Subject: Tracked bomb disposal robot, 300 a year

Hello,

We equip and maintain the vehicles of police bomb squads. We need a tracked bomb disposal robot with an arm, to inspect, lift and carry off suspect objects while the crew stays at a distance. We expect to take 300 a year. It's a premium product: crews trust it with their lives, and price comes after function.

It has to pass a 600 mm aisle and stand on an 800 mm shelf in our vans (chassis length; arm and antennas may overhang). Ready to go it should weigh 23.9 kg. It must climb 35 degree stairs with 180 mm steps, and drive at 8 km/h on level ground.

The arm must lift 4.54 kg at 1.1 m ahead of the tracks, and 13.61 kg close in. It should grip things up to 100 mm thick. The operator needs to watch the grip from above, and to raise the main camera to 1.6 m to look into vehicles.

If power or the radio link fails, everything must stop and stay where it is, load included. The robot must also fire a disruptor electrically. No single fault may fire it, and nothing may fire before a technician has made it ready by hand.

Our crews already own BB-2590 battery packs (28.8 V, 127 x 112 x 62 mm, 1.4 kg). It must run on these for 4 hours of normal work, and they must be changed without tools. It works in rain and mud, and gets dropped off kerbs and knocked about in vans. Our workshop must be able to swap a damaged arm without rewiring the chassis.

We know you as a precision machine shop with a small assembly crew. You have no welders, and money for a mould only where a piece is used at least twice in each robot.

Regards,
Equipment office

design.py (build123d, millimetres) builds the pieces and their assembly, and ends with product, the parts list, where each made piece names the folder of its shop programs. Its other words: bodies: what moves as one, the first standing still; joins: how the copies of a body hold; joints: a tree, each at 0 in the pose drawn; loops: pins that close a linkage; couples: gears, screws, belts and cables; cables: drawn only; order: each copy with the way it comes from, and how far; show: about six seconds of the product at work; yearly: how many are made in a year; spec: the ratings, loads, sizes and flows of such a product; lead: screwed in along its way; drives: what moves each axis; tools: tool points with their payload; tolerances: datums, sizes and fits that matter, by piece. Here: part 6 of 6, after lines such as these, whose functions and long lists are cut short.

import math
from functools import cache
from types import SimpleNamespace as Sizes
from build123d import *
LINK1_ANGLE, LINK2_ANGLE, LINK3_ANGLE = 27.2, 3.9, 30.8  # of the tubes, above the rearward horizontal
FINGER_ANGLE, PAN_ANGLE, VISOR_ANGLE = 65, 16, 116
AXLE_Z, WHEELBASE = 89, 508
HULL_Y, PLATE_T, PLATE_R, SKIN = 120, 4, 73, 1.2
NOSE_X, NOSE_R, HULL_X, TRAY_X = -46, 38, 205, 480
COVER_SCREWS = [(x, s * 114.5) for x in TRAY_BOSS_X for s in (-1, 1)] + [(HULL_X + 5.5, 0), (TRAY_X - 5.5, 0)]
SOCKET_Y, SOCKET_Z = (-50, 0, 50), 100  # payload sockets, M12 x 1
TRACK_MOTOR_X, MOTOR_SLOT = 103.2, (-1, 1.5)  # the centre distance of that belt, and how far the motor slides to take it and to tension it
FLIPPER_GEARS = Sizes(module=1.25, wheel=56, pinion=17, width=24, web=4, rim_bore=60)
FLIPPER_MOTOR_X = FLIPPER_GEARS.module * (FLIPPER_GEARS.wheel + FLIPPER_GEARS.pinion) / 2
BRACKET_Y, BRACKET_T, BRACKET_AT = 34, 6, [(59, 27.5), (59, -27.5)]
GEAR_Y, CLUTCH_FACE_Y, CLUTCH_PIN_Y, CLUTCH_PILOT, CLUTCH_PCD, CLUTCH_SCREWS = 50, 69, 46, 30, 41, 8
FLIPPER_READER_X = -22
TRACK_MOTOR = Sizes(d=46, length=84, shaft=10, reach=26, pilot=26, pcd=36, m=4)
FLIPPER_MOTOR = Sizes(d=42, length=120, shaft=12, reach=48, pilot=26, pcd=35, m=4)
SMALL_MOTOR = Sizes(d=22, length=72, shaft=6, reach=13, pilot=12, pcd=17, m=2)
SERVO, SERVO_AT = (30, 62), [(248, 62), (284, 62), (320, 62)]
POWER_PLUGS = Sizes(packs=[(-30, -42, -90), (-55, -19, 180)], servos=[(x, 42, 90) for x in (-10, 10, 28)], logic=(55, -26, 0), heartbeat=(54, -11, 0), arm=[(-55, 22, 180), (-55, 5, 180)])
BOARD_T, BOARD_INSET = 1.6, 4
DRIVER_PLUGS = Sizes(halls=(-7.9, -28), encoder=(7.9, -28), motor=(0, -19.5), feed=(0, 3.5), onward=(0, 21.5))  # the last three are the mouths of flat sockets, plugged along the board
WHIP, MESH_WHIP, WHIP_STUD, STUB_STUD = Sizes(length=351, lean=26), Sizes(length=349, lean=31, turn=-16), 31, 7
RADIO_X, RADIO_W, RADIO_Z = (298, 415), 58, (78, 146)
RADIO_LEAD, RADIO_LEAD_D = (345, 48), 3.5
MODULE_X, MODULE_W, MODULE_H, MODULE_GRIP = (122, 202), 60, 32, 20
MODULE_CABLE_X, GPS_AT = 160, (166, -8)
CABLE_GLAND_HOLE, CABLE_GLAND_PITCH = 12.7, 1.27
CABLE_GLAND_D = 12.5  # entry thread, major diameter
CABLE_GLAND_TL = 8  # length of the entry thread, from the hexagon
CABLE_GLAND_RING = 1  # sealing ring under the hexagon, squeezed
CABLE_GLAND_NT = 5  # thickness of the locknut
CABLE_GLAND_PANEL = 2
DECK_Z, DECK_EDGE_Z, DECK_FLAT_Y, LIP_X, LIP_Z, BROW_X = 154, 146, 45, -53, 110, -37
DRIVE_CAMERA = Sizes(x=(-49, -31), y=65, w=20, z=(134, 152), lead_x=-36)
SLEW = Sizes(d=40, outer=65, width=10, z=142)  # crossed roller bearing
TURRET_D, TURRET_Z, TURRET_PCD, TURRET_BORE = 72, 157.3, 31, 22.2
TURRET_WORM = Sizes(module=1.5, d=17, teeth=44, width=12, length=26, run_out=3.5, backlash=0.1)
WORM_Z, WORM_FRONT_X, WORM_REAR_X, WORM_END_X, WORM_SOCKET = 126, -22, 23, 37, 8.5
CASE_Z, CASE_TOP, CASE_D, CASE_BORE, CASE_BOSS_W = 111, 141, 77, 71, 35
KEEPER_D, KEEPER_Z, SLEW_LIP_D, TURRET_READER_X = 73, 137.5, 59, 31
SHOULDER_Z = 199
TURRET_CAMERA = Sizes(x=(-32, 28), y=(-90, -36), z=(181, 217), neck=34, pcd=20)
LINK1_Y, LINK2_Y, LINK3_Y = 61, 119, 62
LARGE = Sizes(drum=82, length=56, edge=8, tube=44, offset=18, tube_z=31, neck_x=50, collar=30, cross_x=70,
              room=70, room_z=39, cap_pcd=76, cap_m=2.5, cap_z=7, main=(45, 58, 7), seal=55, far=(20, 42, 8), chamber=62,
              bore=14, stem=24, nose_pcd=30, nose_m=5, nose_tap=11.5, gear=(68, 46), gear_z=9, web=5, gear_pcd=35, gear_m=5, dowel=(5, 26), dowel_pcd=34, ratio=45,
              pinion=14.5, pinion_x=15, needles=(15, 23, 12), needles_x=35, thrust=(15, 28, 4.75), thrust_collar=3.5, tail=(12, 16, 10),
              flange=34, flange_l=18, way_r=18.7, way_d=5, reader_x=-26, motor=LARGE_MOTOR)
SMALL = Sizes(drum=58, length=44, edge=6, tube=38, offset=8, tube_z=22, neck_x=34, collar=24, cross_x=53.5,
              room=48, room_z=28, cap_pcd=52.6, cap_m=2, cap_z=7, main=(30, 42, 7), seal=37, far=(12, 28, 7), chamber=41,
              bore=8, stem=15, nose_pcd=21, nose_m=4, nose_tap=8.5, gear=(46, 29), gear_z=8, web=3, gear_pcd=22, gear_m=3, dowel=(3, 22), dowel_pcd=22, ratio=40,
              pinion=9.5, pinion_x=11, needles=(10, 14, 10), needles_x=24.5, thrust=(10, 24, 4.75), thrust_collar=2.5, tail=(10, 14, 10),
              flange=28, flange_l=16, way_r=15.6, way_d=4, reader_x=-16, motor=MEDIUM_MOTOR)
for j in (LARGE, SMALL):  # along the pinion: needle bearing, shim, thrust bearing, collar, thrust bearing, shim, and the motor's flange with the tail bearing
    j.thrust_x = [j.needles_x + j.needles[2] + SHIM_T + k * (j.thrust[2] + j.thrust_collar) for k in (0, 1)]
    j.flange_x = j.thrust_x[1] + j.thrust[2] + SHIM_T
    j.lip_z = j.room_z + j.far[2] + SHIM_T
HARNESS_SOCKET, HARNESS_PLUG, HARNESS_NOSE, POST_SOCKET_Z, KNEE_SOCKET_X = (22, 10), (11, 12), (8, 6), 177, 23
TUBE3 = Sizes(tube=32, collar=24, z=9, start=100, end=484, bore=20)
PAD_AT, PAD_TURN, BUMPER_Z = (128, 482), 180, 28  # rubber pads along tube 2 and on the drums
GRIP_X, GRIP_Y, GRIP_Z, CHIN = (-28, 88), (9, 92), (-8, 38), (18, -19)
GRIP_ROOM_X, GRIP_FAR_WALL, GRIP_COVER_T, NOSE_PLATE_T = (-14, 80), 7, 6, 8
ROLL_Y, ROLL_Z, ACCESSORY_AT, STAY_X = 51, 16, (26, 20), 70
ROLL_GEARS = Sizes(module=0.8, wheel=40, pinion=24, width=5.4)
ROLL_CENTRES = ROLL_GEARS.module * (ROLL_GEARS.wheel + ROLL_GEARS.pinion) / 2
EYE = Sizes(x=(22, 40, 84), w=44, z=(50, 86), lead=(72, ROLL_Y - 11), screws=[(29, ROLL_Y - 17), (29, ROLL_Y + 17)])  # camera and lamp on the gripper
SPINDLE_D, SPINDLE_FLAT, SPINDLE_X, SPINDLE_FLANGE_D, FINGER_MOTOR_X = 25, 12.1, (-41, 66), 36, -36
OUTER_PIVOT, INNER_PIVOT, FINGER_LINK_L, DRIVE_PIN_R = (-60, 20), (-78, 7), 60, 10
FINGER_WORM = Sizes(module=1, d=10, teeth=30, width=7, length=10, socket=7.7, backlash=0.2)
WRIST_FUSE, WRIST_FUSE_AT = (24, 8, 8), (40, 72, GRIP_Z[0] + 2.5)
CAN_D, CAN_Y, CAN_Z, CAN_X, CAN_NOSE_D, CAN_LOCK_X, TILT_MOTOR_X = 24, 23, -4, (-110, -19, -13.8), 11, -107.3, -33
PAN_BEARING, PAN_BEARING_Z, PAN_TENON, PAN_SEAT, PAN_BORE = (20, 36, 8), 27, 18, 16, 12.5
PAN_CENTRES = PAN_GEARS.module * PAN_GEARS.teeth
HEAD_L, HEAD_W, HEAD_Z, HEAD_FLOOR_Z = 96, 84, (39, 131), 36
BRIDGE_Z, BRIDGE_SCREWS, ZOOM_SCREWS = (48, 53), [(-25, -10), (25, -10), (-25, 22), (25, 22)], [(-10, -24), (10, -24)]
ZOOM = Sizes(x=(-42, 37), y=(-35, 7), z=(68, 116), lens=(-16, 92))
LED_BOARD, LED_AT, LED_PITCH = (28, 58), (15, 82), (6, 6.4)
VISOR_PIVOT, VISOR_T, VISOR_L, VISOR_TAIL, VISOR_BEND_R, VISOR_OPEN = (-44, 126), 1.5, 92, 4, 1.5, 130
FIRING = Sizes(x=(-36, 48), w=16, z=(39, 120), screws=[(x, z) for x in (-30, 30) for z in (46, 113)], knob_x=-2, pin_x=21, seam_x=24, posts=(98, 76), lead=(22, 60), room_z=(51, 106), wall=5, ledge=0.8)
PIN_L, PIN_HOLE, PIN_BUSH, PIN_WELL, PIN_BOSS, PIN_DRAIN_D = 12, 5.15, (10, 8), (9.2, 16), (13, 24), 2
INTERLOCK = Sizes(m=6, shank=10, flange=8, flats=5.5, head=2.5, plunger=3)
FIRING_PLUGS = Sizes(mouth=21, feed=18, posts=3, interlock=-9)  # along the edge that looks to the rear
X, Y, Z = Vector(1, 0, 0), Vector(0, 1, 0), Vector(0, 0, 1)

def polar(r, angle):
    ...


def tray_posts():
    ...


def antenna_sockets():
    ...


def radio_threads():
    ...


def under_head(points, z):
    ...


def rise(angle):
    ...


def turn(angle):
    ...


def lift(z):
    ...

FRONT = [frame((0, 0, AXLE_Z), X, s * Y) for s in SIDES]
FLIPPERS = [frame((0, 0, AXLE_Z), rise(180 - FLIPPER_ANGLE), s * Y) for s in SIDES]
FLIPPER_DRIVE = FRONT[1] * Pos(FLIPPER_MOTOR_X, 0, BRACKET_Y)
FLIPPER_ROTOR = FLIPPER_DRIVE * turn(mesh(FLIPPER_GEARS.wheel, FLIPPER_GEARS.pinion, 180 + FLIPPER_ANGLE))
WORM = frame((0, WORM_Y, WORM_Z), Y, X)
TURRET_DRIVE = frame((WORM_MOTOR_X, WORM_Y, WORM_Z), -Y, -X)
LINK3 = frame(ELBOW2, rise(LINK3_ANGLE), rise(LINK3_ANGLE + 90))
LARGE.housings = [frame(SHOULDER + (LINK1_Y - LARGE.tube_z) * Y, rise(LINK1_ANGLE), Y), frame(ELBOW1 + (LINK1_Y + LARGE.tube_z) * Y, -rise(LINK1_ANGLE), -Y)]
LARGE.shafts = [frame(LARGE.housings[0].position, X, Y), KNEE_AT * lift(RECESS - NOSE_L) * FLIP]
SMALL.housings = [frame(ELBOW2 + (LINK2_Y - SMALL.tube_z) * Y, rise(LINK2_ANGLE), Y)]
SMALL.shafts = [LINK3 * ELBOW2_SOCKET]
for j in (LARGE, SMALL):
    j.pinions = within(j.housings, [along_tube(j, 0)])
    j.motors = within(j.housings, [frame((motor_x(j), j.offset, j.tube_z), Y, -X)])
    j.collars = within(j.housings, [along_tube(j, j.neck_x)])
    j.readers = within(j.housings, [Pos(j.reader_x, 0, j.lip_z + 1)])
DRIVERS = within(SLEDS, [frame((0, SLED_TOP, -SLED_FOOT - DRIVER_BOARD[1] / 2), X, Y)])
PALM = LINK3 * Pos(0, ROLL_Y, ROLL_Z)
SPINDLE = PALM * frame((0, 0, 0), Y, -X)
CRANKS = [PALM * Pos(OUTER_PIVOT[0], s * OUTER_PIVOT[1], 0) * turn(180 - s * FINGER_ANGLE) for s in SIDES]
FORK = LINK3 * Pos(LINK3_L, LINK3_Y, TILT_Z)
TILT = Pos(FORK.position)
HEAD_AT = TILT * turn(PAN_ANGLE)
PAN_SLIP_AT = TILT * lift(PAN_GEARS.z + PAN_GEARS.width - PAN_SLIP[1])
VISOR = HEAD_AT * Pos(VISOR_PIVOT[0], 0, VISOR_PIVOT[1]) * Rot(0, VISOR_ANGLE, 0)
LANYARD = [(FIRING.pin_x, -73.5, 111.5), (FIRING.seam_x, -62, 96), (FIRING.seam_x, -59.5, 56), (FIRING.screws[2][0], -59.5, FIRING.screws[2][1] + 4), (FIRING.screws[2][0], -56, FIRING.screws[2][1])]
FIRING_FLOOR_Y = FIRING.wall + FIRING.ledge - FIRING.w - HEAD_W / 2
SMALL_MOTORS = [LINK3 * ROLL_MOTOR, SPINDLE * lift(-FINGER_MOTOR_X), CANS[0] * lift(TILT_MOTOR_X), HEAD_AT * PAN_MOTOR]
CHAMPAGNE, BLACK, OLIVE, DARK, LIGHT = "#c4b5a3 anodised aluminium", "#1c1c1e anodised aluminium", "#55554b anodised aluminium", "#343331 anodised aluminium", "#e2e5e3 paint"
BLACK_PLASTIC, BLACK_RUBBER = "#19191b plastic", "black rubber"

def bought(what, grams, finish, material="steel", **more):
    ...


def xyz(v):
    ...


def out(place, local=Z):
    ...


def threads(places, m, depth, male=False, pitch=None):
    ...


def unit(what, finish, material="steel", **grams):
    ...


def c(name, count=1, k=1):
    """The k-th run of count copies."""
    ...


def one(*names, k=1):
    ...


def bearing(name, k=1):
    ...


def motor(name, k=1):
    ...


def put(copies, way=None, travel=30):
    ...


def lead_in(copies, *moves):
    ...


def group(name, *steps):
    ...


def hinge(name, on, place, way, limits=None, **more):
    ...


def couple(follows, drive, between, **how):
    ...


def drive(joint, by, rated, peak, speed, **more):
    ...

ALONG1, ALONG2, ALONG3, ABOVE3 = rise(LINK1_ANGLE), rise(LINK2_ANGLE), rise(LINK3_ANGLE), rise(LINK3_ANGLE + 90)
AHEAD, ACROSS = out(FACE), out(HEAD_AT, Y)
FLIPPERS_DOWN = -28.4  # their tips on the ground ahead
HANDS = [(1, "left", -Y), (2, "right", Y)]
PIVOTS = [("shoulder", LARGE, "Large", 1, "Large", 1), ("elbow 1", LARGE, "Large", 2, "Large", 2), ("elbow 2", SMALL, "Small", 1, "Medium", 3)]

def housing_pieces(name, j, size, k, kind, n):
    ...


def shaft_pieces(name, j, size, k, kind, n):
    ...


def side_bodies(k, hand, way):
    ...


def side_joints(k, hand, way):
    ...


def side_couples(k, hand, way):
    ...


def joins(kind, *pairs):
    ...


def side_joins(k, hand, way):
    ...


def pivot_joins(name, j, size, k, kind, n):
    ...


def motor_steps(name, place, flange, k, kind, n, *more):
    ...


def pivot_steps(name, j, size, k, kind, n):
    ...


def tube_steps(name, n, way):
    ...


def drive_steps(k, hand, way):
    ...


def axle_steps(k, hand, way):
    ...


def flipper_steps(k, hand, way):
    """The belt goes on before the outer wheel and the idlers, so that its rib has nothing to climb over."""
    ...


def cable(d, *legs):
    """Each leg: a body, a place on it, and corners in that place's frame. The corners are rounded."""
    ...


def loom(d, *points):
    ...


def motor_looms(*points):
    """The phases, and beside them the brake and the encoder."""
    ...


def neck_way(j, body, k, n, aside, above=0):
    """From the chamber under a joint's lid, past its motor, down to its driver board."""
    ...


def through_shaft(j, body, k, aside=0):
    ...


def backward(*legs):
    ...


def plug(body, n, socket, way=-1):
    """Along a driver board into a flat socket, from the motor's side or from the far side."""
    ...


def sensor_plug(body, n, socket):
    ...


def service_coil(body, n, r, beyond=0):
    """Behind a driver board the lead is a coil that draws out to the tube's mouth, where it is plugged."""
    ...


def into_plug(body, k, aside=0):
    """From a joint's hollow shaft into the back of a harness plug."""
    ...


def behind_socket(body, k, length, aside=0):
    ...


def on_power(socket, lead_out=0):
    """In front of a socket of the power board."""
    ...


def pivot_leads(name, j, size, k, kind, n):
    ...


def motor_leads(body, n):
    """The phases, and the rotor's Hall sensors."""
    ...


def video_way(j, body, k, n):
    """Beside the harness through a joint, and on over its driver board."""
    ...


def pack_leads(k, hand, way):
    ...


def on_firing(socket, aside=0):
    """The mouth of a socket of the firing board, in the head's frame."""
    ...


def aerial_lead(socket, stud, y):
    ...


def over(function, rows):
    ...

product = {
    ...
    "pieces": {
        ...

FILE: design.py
        "Axle washer": bought("hardened thick washer 8.4 x 16 x 2.5", 2.9, "steel"), "Wheel limiter": bought("compression limiter 4.3 x 6 x 4", 0.4, "stainless steel", "stainless steel"),
        "Rear spacer": bought("aluminium spacer sleeve 12.2 x 15 x 34", 5.5, "aluminium", "aluminium"), "Idler spacer": bought("aluminium spacer sleeve 8.2 x 10 x 6", 0.4, "aluminium", "aluminium"),
        **unit("polymer plain bush", "#d8c890 plastic", "acetal (POM)", Axle_bush=2, Bracket_bush=1),
        "Grommet": bought("cable sleeve 4 x 8", 0.5, BLACK_RUBBER, "rubber EPDM"), "Small grommet": bought("cable sleeve 2 x 5", 0.2, BLACK_RUBBER, "rubber EPDM"),
        "Door eyelet": bought("rubber eyelet 9 x 12", 0.2, BLACK_RUBBER, "rubber EPDM"),
        **{f"Cable gland {part}": bought("cable gland PG7, cable 3 to 6.5 mm, nylon, IP68", grams, finish, material, **more) for part, grams, finish, material, more in (
            ("body", 2.2, BLACK_PLASTIC, "PA6", {"threads": threads([lift(CABLE_GLAND_RING)], CABLE_GLAND_D, CABLE_GLAND_TL, True, CABLE_GLAND_PITCH)}),
            ("seal", 0.6, BLACK_RUBBER, "rubber", {}), ("dome nut", 1.4, BLACK_PLASTIC, "PA6", {}),
            ("locknut", 0.9, BLACK_PLASTIC, "PA6", {"threads": threads([lift(-CABLE_GLAND_PANEL)], CABLE_GLAND_D, CABLE_GLAND_NT, False, CABLE_GLAND_PITCH)}))},
        "Loom sleeve": bought("cable sleeve 17.5 x 20", 1, BLACK_RUBBER, "rubber EPDM"), "Shaft plug": bought("tube plug for a bore of 16", 2, BLACK_RUBBER, "rubber EPDM"),
        "Case plug": bought("blanking plug for a hole of 16", 1, BLACK_RUBBER, "rubber NBR"),
        "Axle seal": bought("shaft seal NBR 35 x 42 x 4", 3, BLACK_RUBBER, "rubber NBR"), "Large seal": bought("shaft seal NBR 45 x 55 x 4", 4, BLACK_RUBBER, "rubber NBR"),
        "Small seal": bought("shaft seal NBR 30 x 37 x 4", 2, BLACK_RUBBER, "rubber NBR"), "Flipper seal": bought("shaft seal NBR 20 x 26 x 4", 1, BLACK_RUBBER, "rubber NBR"),
        **unit("magnetic code ring", "#303030 plastic", "plastic", Flipper_encoder_ring=3, Turret_encoder_ring=5, Large_encoder_ring=2, Small_encoder_ring=1),
        **unit("absolute encoder read head 3.3 V", "#1f6b3a plastic", "plastic", Flipper_encoder=1, Turret_encoder=1, Large_encoder=1, Small_encoder=1),
        "Battery pack": bought("lithium-ion pack BB-2590, 28.8 V 7.5 Ah, with protection and thermistor", 1400, "#b9a77c plastic", "plastic"),
        "Pack plug": bought("keyed sealed plug for the BB-2590's six-pole socket", 14, BLACK_PLASTIC, "plastic"),
        "Harness socket": bought("keyed socket with a flying lead, 2 poles of 15 A and 4 for bus and video", 4, BLACK_PLASTIC, "plastic"),
        "Harness plug": bought("keyed plug 11 mm, 2 poles of 15 A and 4 for bus and video", 2, BLACK_PLASTIC, "plastic"),
        "Wrist fuse": bought("in-line fuse 5 A 58 V in its holder", 3, BLACK_PLASTIC, "plastic"),
        "Pack pad": bought("self-adhesive foam pad", 1, BLACK_RUBBER, "foam"), "Vent": bought("self-adhesive breather vent 26 mm", 2, "#e8b878 plastic", "plastic"),
        "Charge gauge": bought("panel charge gauge 28.8 V", 12, "#e4e6e6 plastic", "plastic"), "Pack switch": bought("sealed rocker switch 32 V 30 A", 6, "#e4e6e6 plastic", "plastic"),
        "Thermal pad": bought("soft insulating thermal pad 3 W/mK, 1.5 thick, self-adhesive", 4, "#8fa3b8 plastic", "silicone"),
        "Computer": bought("embedded computer 10 to 36 V 15 W with network switch, a powered single-pair port for the arm's cameras, compass and inclinometer", 190, "aluminium", "aluminium"),
        "Servo drive": bought("brushless servo drive 10 to 50 V 15 A, 30 A peak, with brake output and shunt regulator", 35, BLACK_PLASTIC, "plastic"),
        "Radio": bought("digital radio 2.4 and 4.9 GHz, 10 to 36 V 8 W", 300, BLACK, "aluminium", threads=threads(radio_threads(), 4, 9)),
        **{name: bought(what, grams, BLACK_PLASTIC, "plastic", threads=threads([Pos()], 8, stud, True)) for name, what, grams, stud in (
            ("Whip antenna", "whip antenna 2.4 GHz", 48, WHIP_STUD), ("Mesh antenna", "whip antenna 4.9 GHz", 48, WHIP_STUD), ("Stub antenna", "stub antenna for audio", 12, STUB_STUD))},
        "Positioning antenna": bought("satellite positioning receiver 10 to 36 V with patch antenna, self-adhesive", 40, BLACK_PLASTIC, "plastic"),
        "Payload socket": bought("sealed payload socket M12, 8 poles", 12, "blackened steel", "brass", threads=threads([Pos()], 12, 8, True, 1)),
        "Accessory socket": bought("sealed accessory socket with cap, 6 poles", 8, BLACK_PLASTIC, "plastic"),
        "Rail screw": bought("thumb screw M3 x 10", 3, BLACK_PLASTIC, "plastic", threads=threads([Pos()], 3, 10, True)),
        "Firing knob": bought("tall thumb screw M4 x 8", 5, BLACK_PLASTIC, "plastic", threads=threads([Pos()], 4, 8, True)),
        "Safety pin": bought("detent pin 5 x 8 with sprung ball and pull ring", 7, "stainless steel", "stainless steel"),
        "Interlock switch": bought("plunger switch M6 with sealing washer, IP67, 30 V 1 A, normally closed, positive opening", 3, "stainless steel", "stainless steel",
                                   threads=threads([Pos()], INTERLOCK.m, INTERLOCK.shank, True)),
        **{f"{colour} post": bought("binding post with an insulating M6 shank", 5, finish, "plastic", threads=threads([Pos()], 6, 12, True)) for colour, finish in (("Black", BLACK_PLASTIC), ("Red", "#b3261e plastic"))},
        **unit("wide-angle network camera module 10 to 36 V 1 W, with two single-pair ports", BLACK_PLASTIC, "plastic", Drive_camera=12, Gripper_camera=25),
        "Turret camera": bought("wide-angle network camera module with LED field, 10 to 36 V 2 W, with two single-pair ports", 30, BLACK_PLASTIC, "plastic"),
        "Zoom camera": bought("26x zoom network camera block 10 to 36 V 4 W", 230, BLACK_PLASTIC, "plastic", threads=threads(under_head(ZOOM_SCREWS, ZOOM.z[0]), 3, 6)),
        "Gripper lamp": bought("sealed LED lamp 10 to 36 V 1 W", 4, "#e8e8e0 plastic", "plastic"),
        **unit("toughened window glass", "clear", "glass", Turret_window=10, Gripper_window=4, Head_window=38)},
    "bodies": {
        "chassis": ["Front housing-1"],
        **{name: copies for row in HANDS for name, copies in side_bodies(*row).items()},
        "flippers": (one("Flipper shaft", "Flipper gear", "Clutch", "Flipper encoder ring") + c("Clutch screw", CLUTCH_SCREWS) + c("Shaft pin", 3) + c("Flipper screw", 12) + c("Flipper guide", 8) + c("Shoe screw", 8)
                     + c("Shoe nut", 8) + c("Flipper dowel", 8) + c("Idler bearing inner", 8) + [copy for name in ("Idler collar", "Idler spacer", "Idler washer", "Idler screw") for copy in c(name, 4)]
                     + [copy for name in ("Flipper hub", "Flipper plate", "Flipper bearing inner", "Circlip", "Idler axle", "Flipper belt", "Flipper belt cords", "Shaft plug") for copy in c(name, 2)]),
        "flipper motor": one("Flipper motor shaft", "Flipper pinion", "Pinion pin", "Pinion bearing inner"),
        "turret": (one("Turret spindle", "Turret O-ring", "Turret hub", "Tolerance ring", "Turret wheel", "Turret encoder ring", "Slew bearing inner", "Turret slip ring", "Turret post", "Camera neck", "Neck set screw",
                       "Turret camera case", "Turret camera", "Turret window", "Harness socket", "Harness plug") + ["Grommet-4"] + c("Turret screw", 4) + c("Turret dowel", 2) + c("Neck screw", 3) + shaft_pieces(*PIVOTS[0])),
        "turret worm": ["Turret worm-1", "Medium motor shaft-2"] + c("Worm bearing inner", 2),
        "shoulder": housing_pieces(*PIVOTS[0]) + housing_pieces(*PIVOTS[1]) + one("Lower tube") + c("Lower collar", 2) + c("Long cross screw", 2) + c("Clamp screw", 4) + c("Bumper", 2),
        "elbow 1": (shaft_pieces(*PIVOTS[1]) + housing_pieces(*PIVOTS[2]) + one("Knee", "Knee lid", "Middle tube", "Short cross screw") + ["Long cross screw-3"] + c("Middle collar", 2)
                    + c("Clamp screw", 4, 2) + c("Tube pad", 2) + one("Harness socket", "Harness plug", k=2)),
        "elbow 2": (shaft_pieces(*PIVOTS[2]) + c("Upper collar", 2) + c("Short cross screw", 3)[1:] + c("Clamp screw", 4, 3) + ["Small motor-1", "Small motor-3", "Grommet-5", "Grommet-7", "Small grommet-2"]
                    + one("Gripper housing", "Gripper cover", "Nose plate", "Accessory socket", "Gripper camera case", "Gripper camera", "Gripper window", "Gripper lamp", "Roll slip ring core", "Stay screw",
                          "Wrist fuse", "Upper tube", "Fork", "Fork cover", "Left cup", "Right cup", "Tilt pinion bearing outer")
                    + [copy for name in ("Gripper cover screw", "Nose plate screw", "Roll motor screw", "Tilt motor screw", "Fork screw") for copy in c(name, 4)]
                    + [copy for name in ("Eye screw", "Roll bearing outer", "Motor can", "Can nose", "Can set screw", "Tilt bearing outer") for copy in c(name, 2)]),
        **{f"{name} pinion": one(f"{size} pinion", f"{kind} motor shaft", k=k) for name, j, size, k, kind, n in PIVOTS},
        "roll": one("Roll spindle", "Roll gear", "Roll slip ring", "Finger thrust bearing", "Worm washer") + ["Small motor-2"] + c("Roll bearing inner", 2) + c("Finger motor screw", 4) + c("Palm half", 2) + c("Palm screw", 4),
        "roll motor": one("Roll pinion", "Small motor shaft"),
        "finger worm": ["Finger worm-1", "Small motor shaft-2"],
        "tilt": one("Tilt barrel", "Tilt gear", "Tilt gear washer", "Tilt gear screw", "Pan post", "Pan gear", "Pan bearing inner", "Pan slip ring") + c("Tilt bearing inner", 2) + c("Post set screw", 2),
        "tilt motor": one("Tilt pinion", "Tilt pinion bearing inner", "Tilt circlip") + ["Small motor shaft-3"],

        "pan": (one("Head base", "Head bridge", "Pan bearing outer", "Pan slip ring core", "Zoom camera", "Head shell", "Lamp board", "Head window", "Bezel", "Firing module", "Firing knob", "Safety pin",
                    "Firing board", "Pin bush", "Interlock switch", "Black post", "Red post") + ["Small motor-4", "Grommet-6"] + c("Bezel screw", 8)
                + [copy for name in ("Bridge screw", "Pan motor screw", "Head screw", "Firing screw") for copy in c(name, 4)]
                + [copy for name in ("Zoom screw", "Shell screw", "Visor washer", "Visor screw") for copy in c(name, 2)]),
        "pan motor": ["Pan pinion-1", "Small motor shaft-4"],
        "visor": one("Visor")},
    # Bought rings, bushes, seals and pulleys are drawn at their nominal sizes, without the oversize or the k5 journal that holds them
    # Gears, worms and needle bearings are packed with a synthetic grease with PTFE, which isn't drawn
    # Lids, covers and spigots that have no gasket or O-ring are closed with a liquid sealant, which isn't drawn
    "joins": [
        *over(side_joins, HANDS), *over(pivot_joins, PIVOTS),
        *joins("press", ("Bracket bush", "Motor bracket"), ("Pinion pin", "Flipper pinion"), ("Shaft pin-3", "Flipper shaft"), ("Slew bearing outer", "Arm base"), ("Slew bearing inner", "Turret spindle"),
               *[(f"Worm bearing {ring}-{i}", piece) for ring, piece in (("outer", "Gear case"), ("inner", "Turret worm")) for i in (1, 2)],
               ("Pinion needle bearing", "Motor bracket"), ("Pinion bearing outer", "Bulkhead-2"), ("Pinion bearing inner", "Flipper pinion"), ("Tolerance ring", "Turret hub"), ("Tolerance ring", "Turret wheel"),
               *[(copy, "Turret spindle") for copy in c("Turret dowel", 2)], *[(copy, "Arm base") for copy in c("Case dowel", 2) + one("Keeper pin")],
               ("Roll bearing outer-1", "Gripper housing"), ("Roll bearing outer-2", "Nose plate"),
               ("Pan gear", "Pan post"), ("Pan bearing inner", "Pan post"), ("Pan bearing outer", "Head base"), *[one("Harness plug", "Harness socket", k=k) for k in (1, 2)],
               ("Tilt pinion bearing inner", "Tilt pinion"), ("Tilt pinion bearing outer", "Can nose"), ("Pin bush", "Firing module")),
        *joins("glue", ("Roll gear", "Roll spindle"), *[(f"{name} pinion", f"Small motor shaft-{k}") for name, k in (("Roll", 1), ("Pan", 4))]),  # retaining compound; the flats carry the torque
        *joins("glue", *[pair for k in (1, 2) for pair in (one("Can nose", "Motor can", k=k), (f"Motor can-{k}", "Fork"))]),  # retaining compound, which also seals them
        *joins("glue", ("Stay screw", "Gripper housing"), *[(copy, "Tilt barrel") for copy in c("Post set screw", 2)]),  # threadlocker
        *joins("snap", ("Safety pin", "Pin bush")),
        *joins("glue", ("Flipper encoder ring", "Flipper shaft"), ("Turret encoder ring", "Turret hub"), ("Drive camera", "Arm base"), ("Positioning antenna", "Deck module"), ("Turret camera", "Turret camera case"),
               ("Turret window", "Turret camera case"), *[one("Bumper", "Large housing", k=k) for k in (1, 2)], ("Knee lid", "Knee"), *[(copy, "Middle tube") for copy in c("Tube pad", 2)],
               ("Accessory socket", "Gripper housing"), *[(f"Gripper {piece}", "Gripper camera case") for piece in ("camera", "window", "lamp")], ("Roll slip ring", "Roll spindle"),
               ("Turret slip ring", "Turret spindle"), ("Turret slip ring core", "Gear case"), ("Case plug", "Gear case"), ("Pan slip ring", "Pan post"), ("Pan slip ring core", "Head bridge"),
               ("Small grommet", "Arm base"), ("Grommet-3", "Arm base"), ("Grommet-4", "Camera neck"), ("Grommet-5", "Gripper housing"), ("Grommet-6", "Head shell"),
               ("Grommet-7", "Gripper housing"), ("Small grommet-2", "Gripper camera case"), ("Lamp board", "Head shell"), ("Head window", "Bezel"),
               ("Firing board", "Firing module"), ("Thermal pad", "Tray"), ("Wrist fuse", "Gripper housing"), ("Harness socket-1", "Turret post"), ("Harness socket-2", "Knee")),
        *joins("clamp", *[(copy, f"{name} tube") for name in ("Lower", "Middle", "Upper") for copy in c(f"{name} collar", 2)])],
    "joints": [
        hinge("flippers", "chassis", FRONT[0], Y), hinge("flipper motor", "chassis", FLIPPER_DRIVE, Y),
        hinge("turret", "chassis", lift(SLEW.z + SLEW.width / 2), Z), hinge("turret worm", "chassis", WORM, X),
        hinge("shoulder", "turret", LARGE.housings[0], -Y, (-LINK1_ANGLE, 220 - LINK1_ANGLE), after={"flippers": FLIPPERS_DOWN, "elbow 1": 60}),
        hinge("elbow 1", "shoulder", LARGE.housings[1], Y, [a - LINK1_ANGLE + LINK2_ANGLE for a in (3, 343)]),
        hinge("elbow 2", "elbow 1", SMALL.housings[0], -Y, [a - LINK3_ANGLE + LINK2_ANGLE for a in (4, 344)],
              after={"flippers": FLIPPERS_DOWN, "shoulder": 60, "elbow 1": 155, "left crank": -60, "tilt": -15, "visor": -VISOR_ANGLE}),
        *[hinge(f"{name} pinion", "shoulder" if j is LARGE else "elbow 1", j.motors[k - 1], out(j.motors[k - 1])) for name, j, size, k, kind, n in PIVOTS],
        hinge("roll", "elbow 2", SPINDLE * lift(-GRIP_X[0]), ALONG3), hinge("roll motor", "elbow 2", SMALL_MOTORS[0], ALONG3), hinge("finger worm", "roll", SMALL_MOTORS[1], ALONG3),
        hinge("tilt", "elbow 2", TILT, -Y, [a - 90 + LINK3_ANGLE for a in (-105, 115)], after={"pan": -PAN_ANGLE}), hinge("tilt motor", "elbow 2", SMALL_MOTORS[2], ALONG3),
        hinge("pan", "tilt", TILT * lift(PAN_BEARING_Z + 4), Z), hinge("pan motor", "pan", SMALL_MOTORS[3], Z),
        hinge("visor", "pan", VISOR, ACROSS, (-VISOR_ANGLE, VISOR_OPEN - VISOR_ANGLE), holds_by=["Visor washer-1", "Visor-1"]),
        *over(side_joints, HANDS)],
    "loops": [{"between": [f"{hand} finger", f"{hand} crank"], "at": xyz((CRANKS[k - 1] * Pos(FINGER_LINK_L, 0, 0)).position), "axis": xyz(ABOVE3)} for k, hand, way in HANDS],
    "couples": [
        *over(side_couples, HANDS),
        couple("flipper motor", "flippers", one("Flipper pinion", "Flipper gear"), ratio=-FLIPPER_GEARS.wheel / FLIPPER_GEARS.pinion),
        couple("turret worm", "turret", one("Turret worm", "Turret wheel"), ratio=-TURRET_WORM.teeth),
        *[couple(f"{name} pinion", name, one(f"{size} pinion", f"{size} ring gear", k=k), ratio=j.ratio, unit=True) for name, j, size, k, kind, n in PIVOTS],
        couple("roll motor", "roll", one("Roll pinion", "Roll gear"), ratio=-ROLL_GEARS.wheel / ROLL_GEARS.pinion),
        couple("finger worm", "left crank", one("Finger worm", "Finger wheel"), ratio=FINGER_WORM.teeth),
        couple("right crank", "finger worm", ["Finger wheel-2", "Finger worm-1"], ratio=1 / FINGER_WORM.teeth),
        couple("tilt motor", "tilt", one("Tilt pinion", "Tilt gear"), ratio=10, unit=True),
        couple("pan motor", "pan", one("Pan pinion", "Pan gear"), ratio=1)],
    # The arm's figures allow for the self-locking worms and hypoids, which pass on 0.3 to 0.48; each controller limits its motor's current to the peak.
    # The packs give 20 A: the tracks have their rated torque up to 1.8 m/s, and their top speed on level ground. The crank's figures are for both fingers together.
    "drives": [
        *[drive(f"{hand} track", motor("Track motor", k), 8, 18, 1860, brake=True) for k, hand, way in HANDS],
        drive("flippers", motor("Flipper motor"), 80, 95, 60, brake=True), drive("turret", motor("Medium motor", 2), 30, 40, 16.5),
        drive("shoulder", motor("Large motor", 1), 130, 160, 14), drive("elbow 1", motor("Large motor", 2), 130, 160, 16.5), drive("elbow 2", motor("Medium motor", 1), 34, 50, 18),
        drive("roll", motor("Small motor", 1), 2.5, 3.8, 270, brake=True), drive("left crank", motor("Small motor", 2), 20, 24, 15, brake=True),
        drive("tilt", motor("Small motor", 3), 3, 4, 45, brake=True), drive("pan", motor("Small motor", 4), 1.5, 2.3, 90, brake=True)],
    "tools": [{"on": "Palm half-1", "at": xyz((PALM * Pos(-150, 0, 0)).position), "payload_kg": 4.54}],  # stretched out; close in it lifts 13.61
    # Electrics. Two packs, 28.8 V and 10 A each, feed the power board through their switches, a 15 A fuse and a diode each; the computer shares their 20 A out.
    #   Logic rail, 28.8 V, fused at 3 A and always on: computer, and through it the radio, positioning receiver, drive camera and payload sockets, and the video pair. That pair
    #     carries pictures and their power: through the turret's slip ring to the turret camera, on to the gripper camera, and through the pan slip ring to the zoom camera.
    #   Two drive rails, 28.8 V 16 A each: the left track's servo drive, and those of right track and flippers. Each has a 4 mm phase cable and a lead for brake and encoder;
    #     the flippers' absolute encoder is on a lead of its own. The brakes close when the rails drop.
    #   Arm rail, 28.8 V, fused at 15 A, in one harness with the bus: the driver boards of the turret and, through its slip ring, of shoulder, elbow 1 and elbow 2. Each has a phase lead,
    #     a lead for its motor's Hall sensors and one for its joint's absolute encoder. Behind the wrist fuse, 5 A, motor to motor: the controllers built into the roll, finger, tilt and
    #     pan motors, with their brakes and absolute encoders, which also switch the lamps; and the firing board.
    #   Firing board, fused at 0.5 A, which fires from capacitors: the safety pin holds its supply open. An arm relay and a fire relay, each with a controller of its own, lie in series;
    #     until it is armed both posts are cut off and shorted together.
    #   Stop: when the computer's heartbeat ends, by a lost link or the operator's stop button, a timer opens the board's master switch and a controller its three relays. Either alone
    #     cuts drives and arm, and both are checked at every start. The master switch rises slowly, and the relays move only while it is off.
    # Each harness is a bundle of PTFE wires in a braid, loose enough to twist along the hollow shafts. Its crimped contacts are threaded through the ways one by one, and then clicked
    # into their plugs; the boards' plugs and the gap filler under the drivers aren't drawn
    "cables": [
        *over(pack_leads, HANDS), *over(pivot_leads, PIVOTS), *motor_leads("chassis", 4),
        cable(1.2, ("chassis", Pos(), (TURRET_READER_X - 3, 4, KEEPER_Z - 1.5), (TURRET_READER_X, 8, KEEPER_Z - 4), (60, 8, KEEPER_Z - 4), (141, -16, 134)), sensor_plug("chassis", 4, DRIVER_PLUGS.encoder)),
        *[loom(3, on_power(p), on_power(p, 14), (x + 7, 28, 58), (x + 7, 39, 58)) for p, (x, y) in zip(POWER_PLUGS.servos, SERVO_AT)],  # drive rails to the servo drives
        loom(3, on_power(POWER_PLUGS.logic), on_power(POWER_PLUGS.logic, 40), (385, -45, 60)),  # logic rail
        loom(2, on_power(POWER_PLUGS.heartbeat), on_power(POWER_PLUGS.heartbeat, 27), (372, -45, 60)),  # heartbeat and bus
        *[loom(2, (x, 60, 60), (x + gap, 60, 60)) for x, gap in ((262, 8), (298, 8), (334, 23))],  # bus
        loom(RADIO_LEAD_D, (357, RADIO_LEAD[1], 55), (*RADIO_LEAD, 55), (*RADIO_LEAD, sum(RADIO_Z) / 2), (RADIO_LEAD[0], HULL_Y - RADIO_W, sum(RADIO_Z) / 2)),
        *map(aerial_lead, antenna_sockets(), [WHIP_STUD] * 3 + [STUB_STUD], (70, 110, 98, 82)),
        *motor_looms((243, 39, 62), (243, 0, 64), (218, -31, 64), (180, -31, 64), (150, -15, AXLE_Z), (TRACK_MOTOR_X + TRACK_MOTOR.d / 2, -15, AXLE_Z)),
        *motor_looms((279, 39, 62), (279, 22, 52), (228, 22, 54), (216, 31, 56), (180, 31, 56), (150, 15, AXLE_Z), (TRACK_MOTOR_X + TRACK_MOTOR.d / 2, 15, AXLE_Z)),
        *motor_looms((315, 39, 62), (315, 12, 66), (232, 12, 64), (216, 33, 63), (170, 33, 63), (140, 0, 54), (FLIPPER_MOTOR_X, 0, 54), (FLIPPER_MOTOR_X, 0, AXLE_Z - FLIPPER_MOTOR.d / 2)),
        loom(1.5, (FLIPPER_READER_X, BRACKET_Y - 1.5, AXLE_Z - 5), (FLIPPER_READER_X, BRACKET_Y - 1.5, 66), (0, 38, 54), (214, 38, 54), (226, 50, 58), (234, 50, 58)),
        loom(2, (DRIVE_CAMERA.lead_x, DRIVE_CAMERA.y, DRIVE_CAMERA.z[0] + 2), (DRIVE_CAMERA.lead_x, DRIVE_CAMERA.y, 116), (-38, 30, 108), (-32, 30, 72), (0, 30, 50), (180, 36, 52), (216, 36, 52), (230, 4, 50), (345, 4, 50), (348, 4, 58), (357, 4, 58)),
        loom(2, (MODULE_CABLE_X, 0, DECK_Z + MODULE_H), (MODULE_CABLE_X, 0, 100), (178, 39, 61), (216, 39, 61), (232, 26, 70), (345, 26, 70), (348, 26, 64), (357, 26, 64)),
        *[loom(2, (HULL_X - 8, y, SOCKET_Z), (185, y, SOCKET_Z), (172, -39 + i * 2.2, 58 - i), (218, -39 + i * 2.2, 58 - i), (232, -6 + i * 2.2, 50), (345, -6 + i * 2.2, 50), (348, -6 + i * 2.2, 58), (357, -6 + i * 2.2, 58))
          for i, y in enumerate(SOCKET_Y)],
        cable(3, ("chassis", Pos(), on_power(POWER_PLUGS.arm[1]), on_power(POWER_PLUGS.arm[1], 9), (214, -37, 63), (176, -37, 63), (156, -8, 100), (156, -8, 131)),
              ("chassis", DRIVERS[3], (0, -13, 9), (*DRIVER_PLUGS.feed, BOARD_T + 2))),  # turret driver
        loom(3, on_power(POWER_PLUGS.arm[0]), on_power(POWER_PLUGS.arm[0], 9), (214, -33, 53), (0, -33, 53), (-20, -33, 66), (-20, -33, 94), (0, -22, 102), (0, 0, 102), (0, 0, CASE_Z)),  # to the turret's slip ring
        loom(1.2, (357, 12, 58), (348, 12, 58), (345, 12, 50), (232, 12, 50), (216, -29, 55), (0, -29, 53), (-17, -29, 66), (-17, -29, 94), (2.4, -20, 102), (2.4, 0, 102), (2.4, 0, CASE_Z)),  # video pair
        cable(1.2, ("turret", Pos(), (1.5, TURRET_CAMERA.y[1] - 4.6, SHOULDER_Z + 0.8), (1.5, 0, SHOULDER_Z + 0.8)), *video_way(LARGE, "shoulder", 1, 1), *backward(*video_way(LARGE, "shoulder", 2, 2)),
              into_plug("elbow 1", 2, 2.4)),
        cable(1.2, behind_socket("elbow 1", 2, 60, 2.4), service_coil("elbow 1", 3, 15, 40), *backward(*video_way(SMALL, "elbow 1", 1, 3)),
              ("elbow 2", LINK3, (0, 72, 1.3), (20, 72, 6), (77.5, 72, 6), (77.5, EYE.lead[1], 6), (EYE.lead[0] + 1.2, EYE.lead[1], 22), (EYE.lead[0] + 1.2, EYE.lead[1], 48), (78, 48, 68), (68, 48, 68))),
        cable(1.2, ("elbow 2", LINK3, (68, 44, 64), (77, 44, 64), (EYE.lead[0] - 0.2, EYE.lead[1] - 1.2, 48), (EYE.lead[0] - 0.2, EYE.lead[1] - 1.2, 26), (76, LINK3_Y, 24), (76, LINK3_Y, TUBE3.z + 3), (120, LINK3_Y, TUBE3.z + 3)),
              ("elbow 2", FORK, (-150, 0, -5), (-118, 0, -5), (-118, CAN_Y, -6), (-60, CAN_Y, CAN_Z - 2.2), (-22, CAN_Y + 1, CAN_Z - 2.2), (0, CAN_Y + 2, -4.2)),
              ("tilt", TILT, (2.2, 0, -4), (2.2, 0, PAN_SLIP_AT.position.Z - TILT.position.Z))),
        *[cable(d, behind_socket("turret", 1, POST_SOCKET_Z - HARNESS_SOCKET[1] - TURRET_Z - 1, aside)) for d, aside in ((3, 0), (1.2, -2.4))],  # from the turret's slip ring
        cable(1.2, *backward(into_plug("turret", 1, -2.4)), ("turret", Pos(), (-0.8, TURRET_CAMERA.y[1] - 4.6, SHOULDER_Z))),
        *[cable(3, *backward(into_plug(body, k)), through_shaft(LARGE, "shoulder", k), *neck_way(LARGE, "shoulder", k, k, -0.9), plug("shoulder", k, DRIVER_PLUGS.feed))
          for body, k in (("turret", 1), ("elbow 1", 2))],
        cable(3, *backward(plug("shoulder", 1, DRIVER_PLUGS.onward, 1)), service_coil("shoulder", 1, 19), plug("shoulder", 2, DRIVER_PLUGS.onward, 1)),
        cable(3, *backward(plug("elbow 1", 3, DRIVER_PLUGS.onward, 1)), service_coil("elbow 1", 3, 15, 10), *backward(behind_socket("elbow 1", 2, 60))),
        cable(2.5, *backward(through_shaft(SMALL, "elbow 1", 1), *neck_way(SMALL, "elbow 1", 1, 3, -0.7), plug("elbow 1", 3, DRIVER_PLUGS.feed)),
              ("elbow 2", LINK3, (0, 72, -0.7), (WRIST_FUSE_AT[0] - WRIST_FUSE[0] / 2, 72, -0.7))),
        cable(2.5, ("elbow 2", LINK3, (WRIST_FUSE_AT[0] + WRIST_FUSE[0] / 2, 72, 0), (73, 72, 0), (73, ROLL_Y - ROLL_CENTRES, 11), (58, ROLL_Y - ROLL_CENTRES, 11))),
        *[cable(1.5, ("elbow 2", LINK3, *points)) for points in (
            [(58, 30, 18), (78.5, 30, 18), (78.5, ROLL_Y, ROLL_Z), (SPINDLE_X[1] + 7, ROLL_Y, ROLL_Z)], [(58, *ACCESSORY_AT), (GRIP_ROOM_X[1], *ACCESSORY_AT)],
            [(58, 22, 23), (64, 22, 21), (EYE.lead[0] - 0.8, EYE.lead[1] + 0.9, 24), (EYE.lead[0] - 0.8, EYE.lead[1] + 0.9, 44), (52, ROLL_Y, 44), (EYE.x[1] - 3, ROLL_Y, 44)])],
        cable(1.5, ("roll", PALM, *[(FINGER_MOTOR_X + SMALL_MOTOR.length + 2 * k, *polar(8.5, 90 * k)) for k in range(7)])),  # a turn and a half to spare
        cable(2.5, ("elbow 2", LINK3, (58, 20, 15), (70, 20, 15), (76, LINK3_Y - 4, TUBE3.z), (120, LINK3_Y - 4, TUBE3.z)),
              ("elbow 2", FORK, (-150, -4, -10), (-121, -4, -10), (-118, -CAN_Y - 3, -8), (TILT_MOTOR_X - SMALL_MOTOR.length, -CAN_Y - 3, -8))),
        cable(2.5, ("elbow 2", FORK, (TILT_MOTOR_X - SMALL_MOTOR.length, -CAN_Y, 0), (-118, -CAN_Y, 0), (-118, CAN_Y, 0), (-60, CAN_Y, CAN_Z), (-22, CAN_Y + 1, CAN_Z), (0, CAN_Y + 2, -2)),
              ("tilt", TILT, (0, 0, -2), (0, 0, PAN_SLIP_AT.position.Z - TILT.position.Z))),
        *[cable(1.2, ("pan", HEAD_AT, *points)) for points in (
            [(0, 0, BRIDGE_Z[1]), (0, 0, ZOOM.z[0])], [(0, 1.5, BRIDGE_Z[1]), (0, 1.5, 60), (0, PAN_CENTRES - SMALL_MOTOR.d / 2, 60)],
            [(-SMALL_MOTOR.d / 2, PAN_CENTRES, 60), (-30, LED_AT[0], 60), (-HEAD_L / 2 + 3 + BOARD_T, LED_AT[0], 60)],
            [(SMALL_MOTOR.d / 2, PAN_CENTRES, FIRING.lead[1]), (FIRING.lead[0], PAN_CENTRES, FIRING.lead[1]), (FIRING.lead[0], FIRING_FLOOR_Y + 2.5, FIRING.lead[1]), on_firing(FIRING_PLUGS.feed)],
            [on_firing(FIRING_PLUGS.posts, -0.7), (31, -50, 72), (31, -50, FIRING.posts[0]), (FIRING.x[1] - 12, -50, FIRING.posts[0])],  # black post
            [on_firing(FIRING_PLUGS.posts, 0.7), (FIRING.x[1] - 12, -50, FIRING.posts[1])],  # red post
            *[[on_firing(FIRING_PLUGS.interlock, aside), (x, -50, on_firing(FIRING_PLUGS.interlock, aside)[2]), (x, -50, FIRING.z[1] - PIN_WELL[1] - INTERLOCK.shank)]
              for x, aside in ((FIRING.pin_x - 1, 0.7), (FIRING.pin_x + 1, -0.7))])],
        {**cable(1.2, ("pan", HEAD_AT, *LANYARD)), "finish": "stainless steel"}],  # the safety pin's lanyard
    "order": [
        put("Front housing-1"), put("Nose guard-1", -X - Z), put(c("Guard screw", 4), -X),
        group("flipper drive", put("Motor bracket-1"), put("Bracket bush-1", Y), put(motor("Flipper motor"), -Y, 40), put(c("Flipper motor screw", 4), Y), put("Pinion needle bearing-1", Y, 50),
              put("Flipper pinion-1", Y, 50), put("Pinion pin-1", out(FLIPPER_ROTOR, X), 50), put("Flipper encoder-1", -Y), put("Reader screw-5", -Y)),
        *[step for k, hand, way in HANDS for step in (drive_steps(k, hand, way), put(f"@{hand} drive", Z, 100), put(c("Bulkhead dowel", 3, k), way))],
        put("Left side plate-1", -Y), put("Tray-1", -Z, 60), put("Antenna bar-1", X), put(c("Side screw", 7, 1) + c("Bulkhead screw", 3, 1), -Y, 50),
        put("Right side plate-1", Y), put(c("Side screw", 7, 2) + c("Bulkhead screw", 3, 2), Y, 50), put(c("Plate screw", 2, 1), Y), put(c("Plate screw", 2, 2), -Y),
        group("cross tube", put("Rear tube-1"), put("Tube plug-1", -Y), put("Tube plug-2", Y)), put("@cross tube", Z, 100), put(c("Draw bolt", 2), X, 80),
        put("Thermal pad-1", Z, 40), put(one("Power board", "Computer") + c("Servo drive", 3), Z, 40), put(c("Module post screw", len(tray_posts())), Z, 40),
        *[lead_in(copy, -12 * X, 90 * Z) for copy in c("Loom sleeve", 2)], put("Tray gasket-1", Z),
        group("tray lid", put("Tray cover-1"), put(one("Cable gland body", "Cable gland seal", "Cable gland dome nut"), Z), put("Cable gland locknut-1", -Z)), put("@tray lid", Z), put(c("Cover screw", len(COVER_SCREWS)), Z),
        put(c("Payload socket", 3), X), *[lead_in(copy, -12 * X, 50 * Z) for copy in c("Socket nut", 3)], put("Radio-1", Z, 90), put(c("Radio screw", 2), Y), put("Payload rail-1", -Y), put(c("Rail washer", 2), -Y), put(c("Rail screw", 2), -Y),
        *over(axle_steps, HANDS),
        group("clutch set", put("Clutch-1"), put("Flipper gear-1", -Y), put(c("Clutch screw", CLUTCH_SCREWS), -Y)), lead_in("@clutch set", -3.5 * X, 100 * Z),
        put("Flipper encoder ring-1", -X, 5), put("Flipper shaft-1", -Y, 540), put("Shaft pin-3", out(FLIPPERS[1], Y), 60), *over(flipper_steps, HANDS),

        # The worm and its bearings are pressed into the case on the bench; the case then twists on along the wheel's slanted teeth, and is dowelled
        group("worm case", put("Gear case-1"), put(bearing("Worm bearing", 2), X, 80), put("Turret worm-1", X, 80), put(bearing("Worm bearing", 1), X), put("Case plug-1", -X)),
        motor_steps("turret motor set", TURRET_DRIVE, "Worm flange-1", 2, "Medium", 4),
        group("keeper", put("Slew keeper-1"), put("Turret encoder-1", -Z), put("Reader screw-4", -Z)),
        group("slip clutch", put("Turret hub-1"), put("Tolerance ring-1", Z), put("Turret wheel-1", Z), put("Turret encoder ring-1", Z)),
        group("post", put("Turret post-1"), put("Harness socket-1", -Z)), group("sealed spindle", put("Turret spindle-1"), put("Turret O-ring-1", -Z)),
        group("deck", put("Arm base-1"), put("Keeper pin-1", -Z, 50), put(bearing("Slew bearing"), -Z, 50), put("@sealed spindle", Z), put(c("Turret dowel", 2), Z, 50),
              put(one("Turret slip ring", "Turret slip ring core"), Z, 60), put("@keeper", -Z, 50), put("@slip clutch", -Z, 50),
              put("@post", Z), put(c("Turret screw", 4), -Z, 60),
              {**put("@worm case", -Z, 50), "lead": math.pi * TURRET_WORM.d * TURRET_WORM.teeth, "at": [0, 0, WORM_Z]}, put(c("Case dowel", 2), -Z, 50), put(c("Case screw", 4), -Z, 50),
              lead_in("Worm shim-1", 20 * X, -40 * Z), lead_in("@turret motor set", 18.5 * X, -60 * Z), put("Flange screw-1", -Y, 20),
              put("Small grommet-1", -Z), put("Drive camera-1", Z)),
        put("Deck gasket-1", Z), put("@deck", Z, 60), put(c("Deck screw", 4), Z), put("Grommet-3", Z), put("Deck module-1", Z), put(c("Deck module screw", 4), Z, 50), put("Positioning antenna-1", Z),

        *over(pivot_steps, PIVOTS), tube_steps("Lower", 1, ALONG1), tube_steps("Middle", 2, ALONG2), tube_steps("Upper", 3, ALONG3),
        group("link 1", put("@shoulder joint"), put("@Lower tube set", ALONG1, 240), put("@elbow 1 joint", ALONG1, 240), put(c("Long cross screw", 2), -rise(LINK1_ANGLE + 90)),
              put(c("Bumper", 2), rise(LINK1_ANGLE + 90))),
        put("@link 1", Y), put(c("Large nose screw", 6, 1), -Y, 60), lead_in("Harness plug-1", 8 * Z, -40 * Y), put("Large lid-1", Y),
        group("turret eye", put("Turret camera case-1"), put("Camera neck-1", Y), put(c("Neck screw", 3), Y, 40), put("Grommet-4", Y, 40), put("Turret camera-1", -X, 40), put("Turret window-1", -X)),
        put("@turret eye", -Y), put("Neck set screw-1", X),
        group("knee set", put("Knee-1"), put("Harness socket-2", -ALONG2, 50)),
        group("link 2", put("@elbow 2 joint"), put("@Middle tube set", ALONG2, 200), put("@knee set", ALONG2, 40), put(["Long cross screw-3", "Short cross screw-1"], -rise(LINK2_ANGLE + 90)),
              put(c("Tube pad", 2), out(SMALL.pinions[0] * turn(PAD_TURN + 37), X))),

        put("@link 2", Y), put(c("Large nose screw", 6, 2), Y, 60), lead_in("Harness plug-2", 14 * ALONG2, 40 * Y), put("Knee lid-1", Y), put("Large lid-2", -Y),

        put("Gripper housing-1", -Y), put(c("Small nose screw", 6), -Y, 90), put("Grommet-7", -Y, 90), put("Small lid-1", Y), put("Wrist fuse-1", -Y, 90),
        put(bearing("Roll bearing", 1), -ALONG3), lead_in(motor("Small motor", 1), 14 * ALONG3, -60 * Y),
        put(c("Roll motor screw", 4), -ALONG3), put("Roll pinion-1", -ALONG3),
        group("nose", put("Nose plate-1"), put(bearing("Roll bearing", 2), ALONG3)),
        group("hand", put("Roll spindle-1"), put(motor("Small motor", 2), ALONG3, 120), put(c("Finger motor screw", 4), -ALONG3),
              put("Worm washer-1", -ALONG3), put("Finger worm-1", -ALONG3), put("Finger thrust bearing-1", -ALONG3),
              put(one("Roll slip ring", "Roll slip ring core"), ALONG3), put("@nose", ALONG3, 120), put("Roll gear-1", ALONG3, 120),
              put("Palm half-2", -ABOVE3), put("Finger wheel-1", -Y), put("Finger wheel-2", Y), put("Palm half-1", ABOVE3), put(c("Palm screw", 4), -ALONG3, 50),
              *[put([f"{link} link-{i}" for link in ("Outer", "Inner") for i in copies], way) for copies, way in (((1, 3), ABOVE3), ((2, 4), -ABOVE3))],
              put(c("Finger", 2), -ALONG3), put(c("Finger pin", 8) + c("Drive pin", 2), ABOVE3), put("Finger pad-1", Y), put("Finger pad-2", -Y)),
        put("@hand", -ALONG3, 120), put(c("Nose plate screw", 4), -ALONG3), put("Stay screw-1", ABOVE3), put("Gripper cover-1", -Y), put(c("Gripper cover screw", 4), -Y), put("Accessory socket-1", ALONG3),
        group("gripper eye", put("Gripper camera case-1"), lead_in("Small grommet-2", 8 * ALONG3, -20 * ABOVE3), lead_in("Gripper camera-1", 4 * ALONG3, -60 * ABOVE3), put("Gripper window-1", -ALONG3), put("Gripper lamp-1", -ALONG3)),
        put("Grommet-5", ABOVE3), put("@gripper eye", ABOVE3), put(c("Eye screw", 2), ABOVE3),

        group("bridge", put("Head bridge-1"), put(motor("Small motor", 4), Z), put(c("Pan motor screw", 4), -Z), put("Pan pinion-1", -Z), put("Zoom camera-1", Z), put(c("Zoom screw", 2), -Z)),
        group("firing set", put("Firing module-1"), put("Interlock switch-1", Z), put("Pin bush-1", Z), put("Firing board-1", ACROSS)),
        group("shell", put("Head shell-1"), lead_in("Lamp board-1", -3 * AHEAD, -90 * Z), put("Head window-1", AHEAD), put("Bezel-1", AHEAD), put(c("Bezel screw", 8), AHEAD), put(c("Shell screw", 2), -ACROSS),
              put("Visor washer-1", -ACROSS), put("Visor washer-2", ACROSS), put("Visor-1", Z), put("Visor screw-1", -ACROSS), put("Visor screw-2", ACROSS),
              lead_in("Grommet-6", 11 * ACROSS, -40 * Z), put("@firing set", -ACROSS), put(c("Firing screw", 4), -ACROSS), put(one("Firing knob", "Safety pin"), Z), put(one("Black post", "Red post"), -AHEAD)),
        group("head", put("Head base-1"), put(bearing("Pan bearing"), Z), put("Pan post-1", -Z, 40), put("Pan gear-1", Z), put(one("Pan slip ring", "Pan slip ring core"), Z, 40),
              put("@bridge", Z), put(c("Bridge screw", 4), -Z), put("@shell", Z, 100), put(c("Head screw", 4), -Z)),
        group("barrel", put("Tilt barrel-1"), put(bearing("Tilt bearing", 1), -Y), put(bearing("Tilt bearing", 2), Y), put("Tilt gear-1", -Y)),
        group("tilt pinion set", put("Tilt pinion-1"), put(bearing("Tilt pinion bearing"), -ALONG3), put("Tilt circlip-1", -ALONG3)),
        group("tilt nose", put("Can nose-1"), put("@tilt pinion set", -ALONG3)), group("cable can", put("Motor can-2"), put("Can nose-2", ALONG3)),
        group("tilt can", put("Motor can-1"), put(motor("Small motor", 3), -ALONG3, 110), put(c("Tilt motor screw", 4), ALONG3), put("@tilt nose", ALONG3)),
        group("fork set", put("Fork-1"), put("@barrel", ALONG3, 50), put("Tilt gear washer-1", -Y, 40), put("Tilt gear screw-1", -Y, 40), put("Left cup-1", -Y, 40), put("Right cup-1", Y, 40),
              put("@tilt can", -ALONG3, 130), put("@cable can", -ALONG3, 130), put(c("Can set screw", 2), -ABOVE3), put("Fork cover-1", -ALONG3), put(c("Fork screw", 4), -ALONG3)),
        put("@Upper tube set", ALONG3, 40), put("@fork set", ALONG3, 40), put(c("Short cross screw", 3)[1:], -ABOVE3), put("@head", Z, 40), put("Post set screw-1", -X), put("Post set screw-2", X),
        put(c("Whip antenna", 2) + one("Mesh antenna", "Stub antenna"), Z, 40), put(c("Antenna nut", 3), -Z)],
    "show": [
        {"move": {"left track": 120, "right track": 120, "flippers": 35, "pan": -40}, "seconds": 1},
        {"move": {"flippers": FLIPPERS_DOWN, "shoulder": 25, "elbow 1": 15, "tilt": 10, "pan": -PAN_ANGLE, "left crank": 25}, "seconds": 1},
        {"move": {"shoulder": 72, "elbow 1": 22, "elbow 2": -10, "tilt": 15, "roll": 90}, "seconds": 1.5},
        {"move": {"left crank": -50}, "seconds": 0.7},
        {"move": {"shoulder": 45, "elbow 1": 60, "elbow 2": 50, "tilt": -25, "turret": 50, "roll": 0, "pan": 30}, "seconds": 1.8}],
    "tolerances": {"together": [["Flipper hub", "Flipper plate"]]},  # their dowel holes are reamed through both, and they stay a pair
    "spec": {"grams": 23900, "volts": 28.8, "run_hours": 4}}
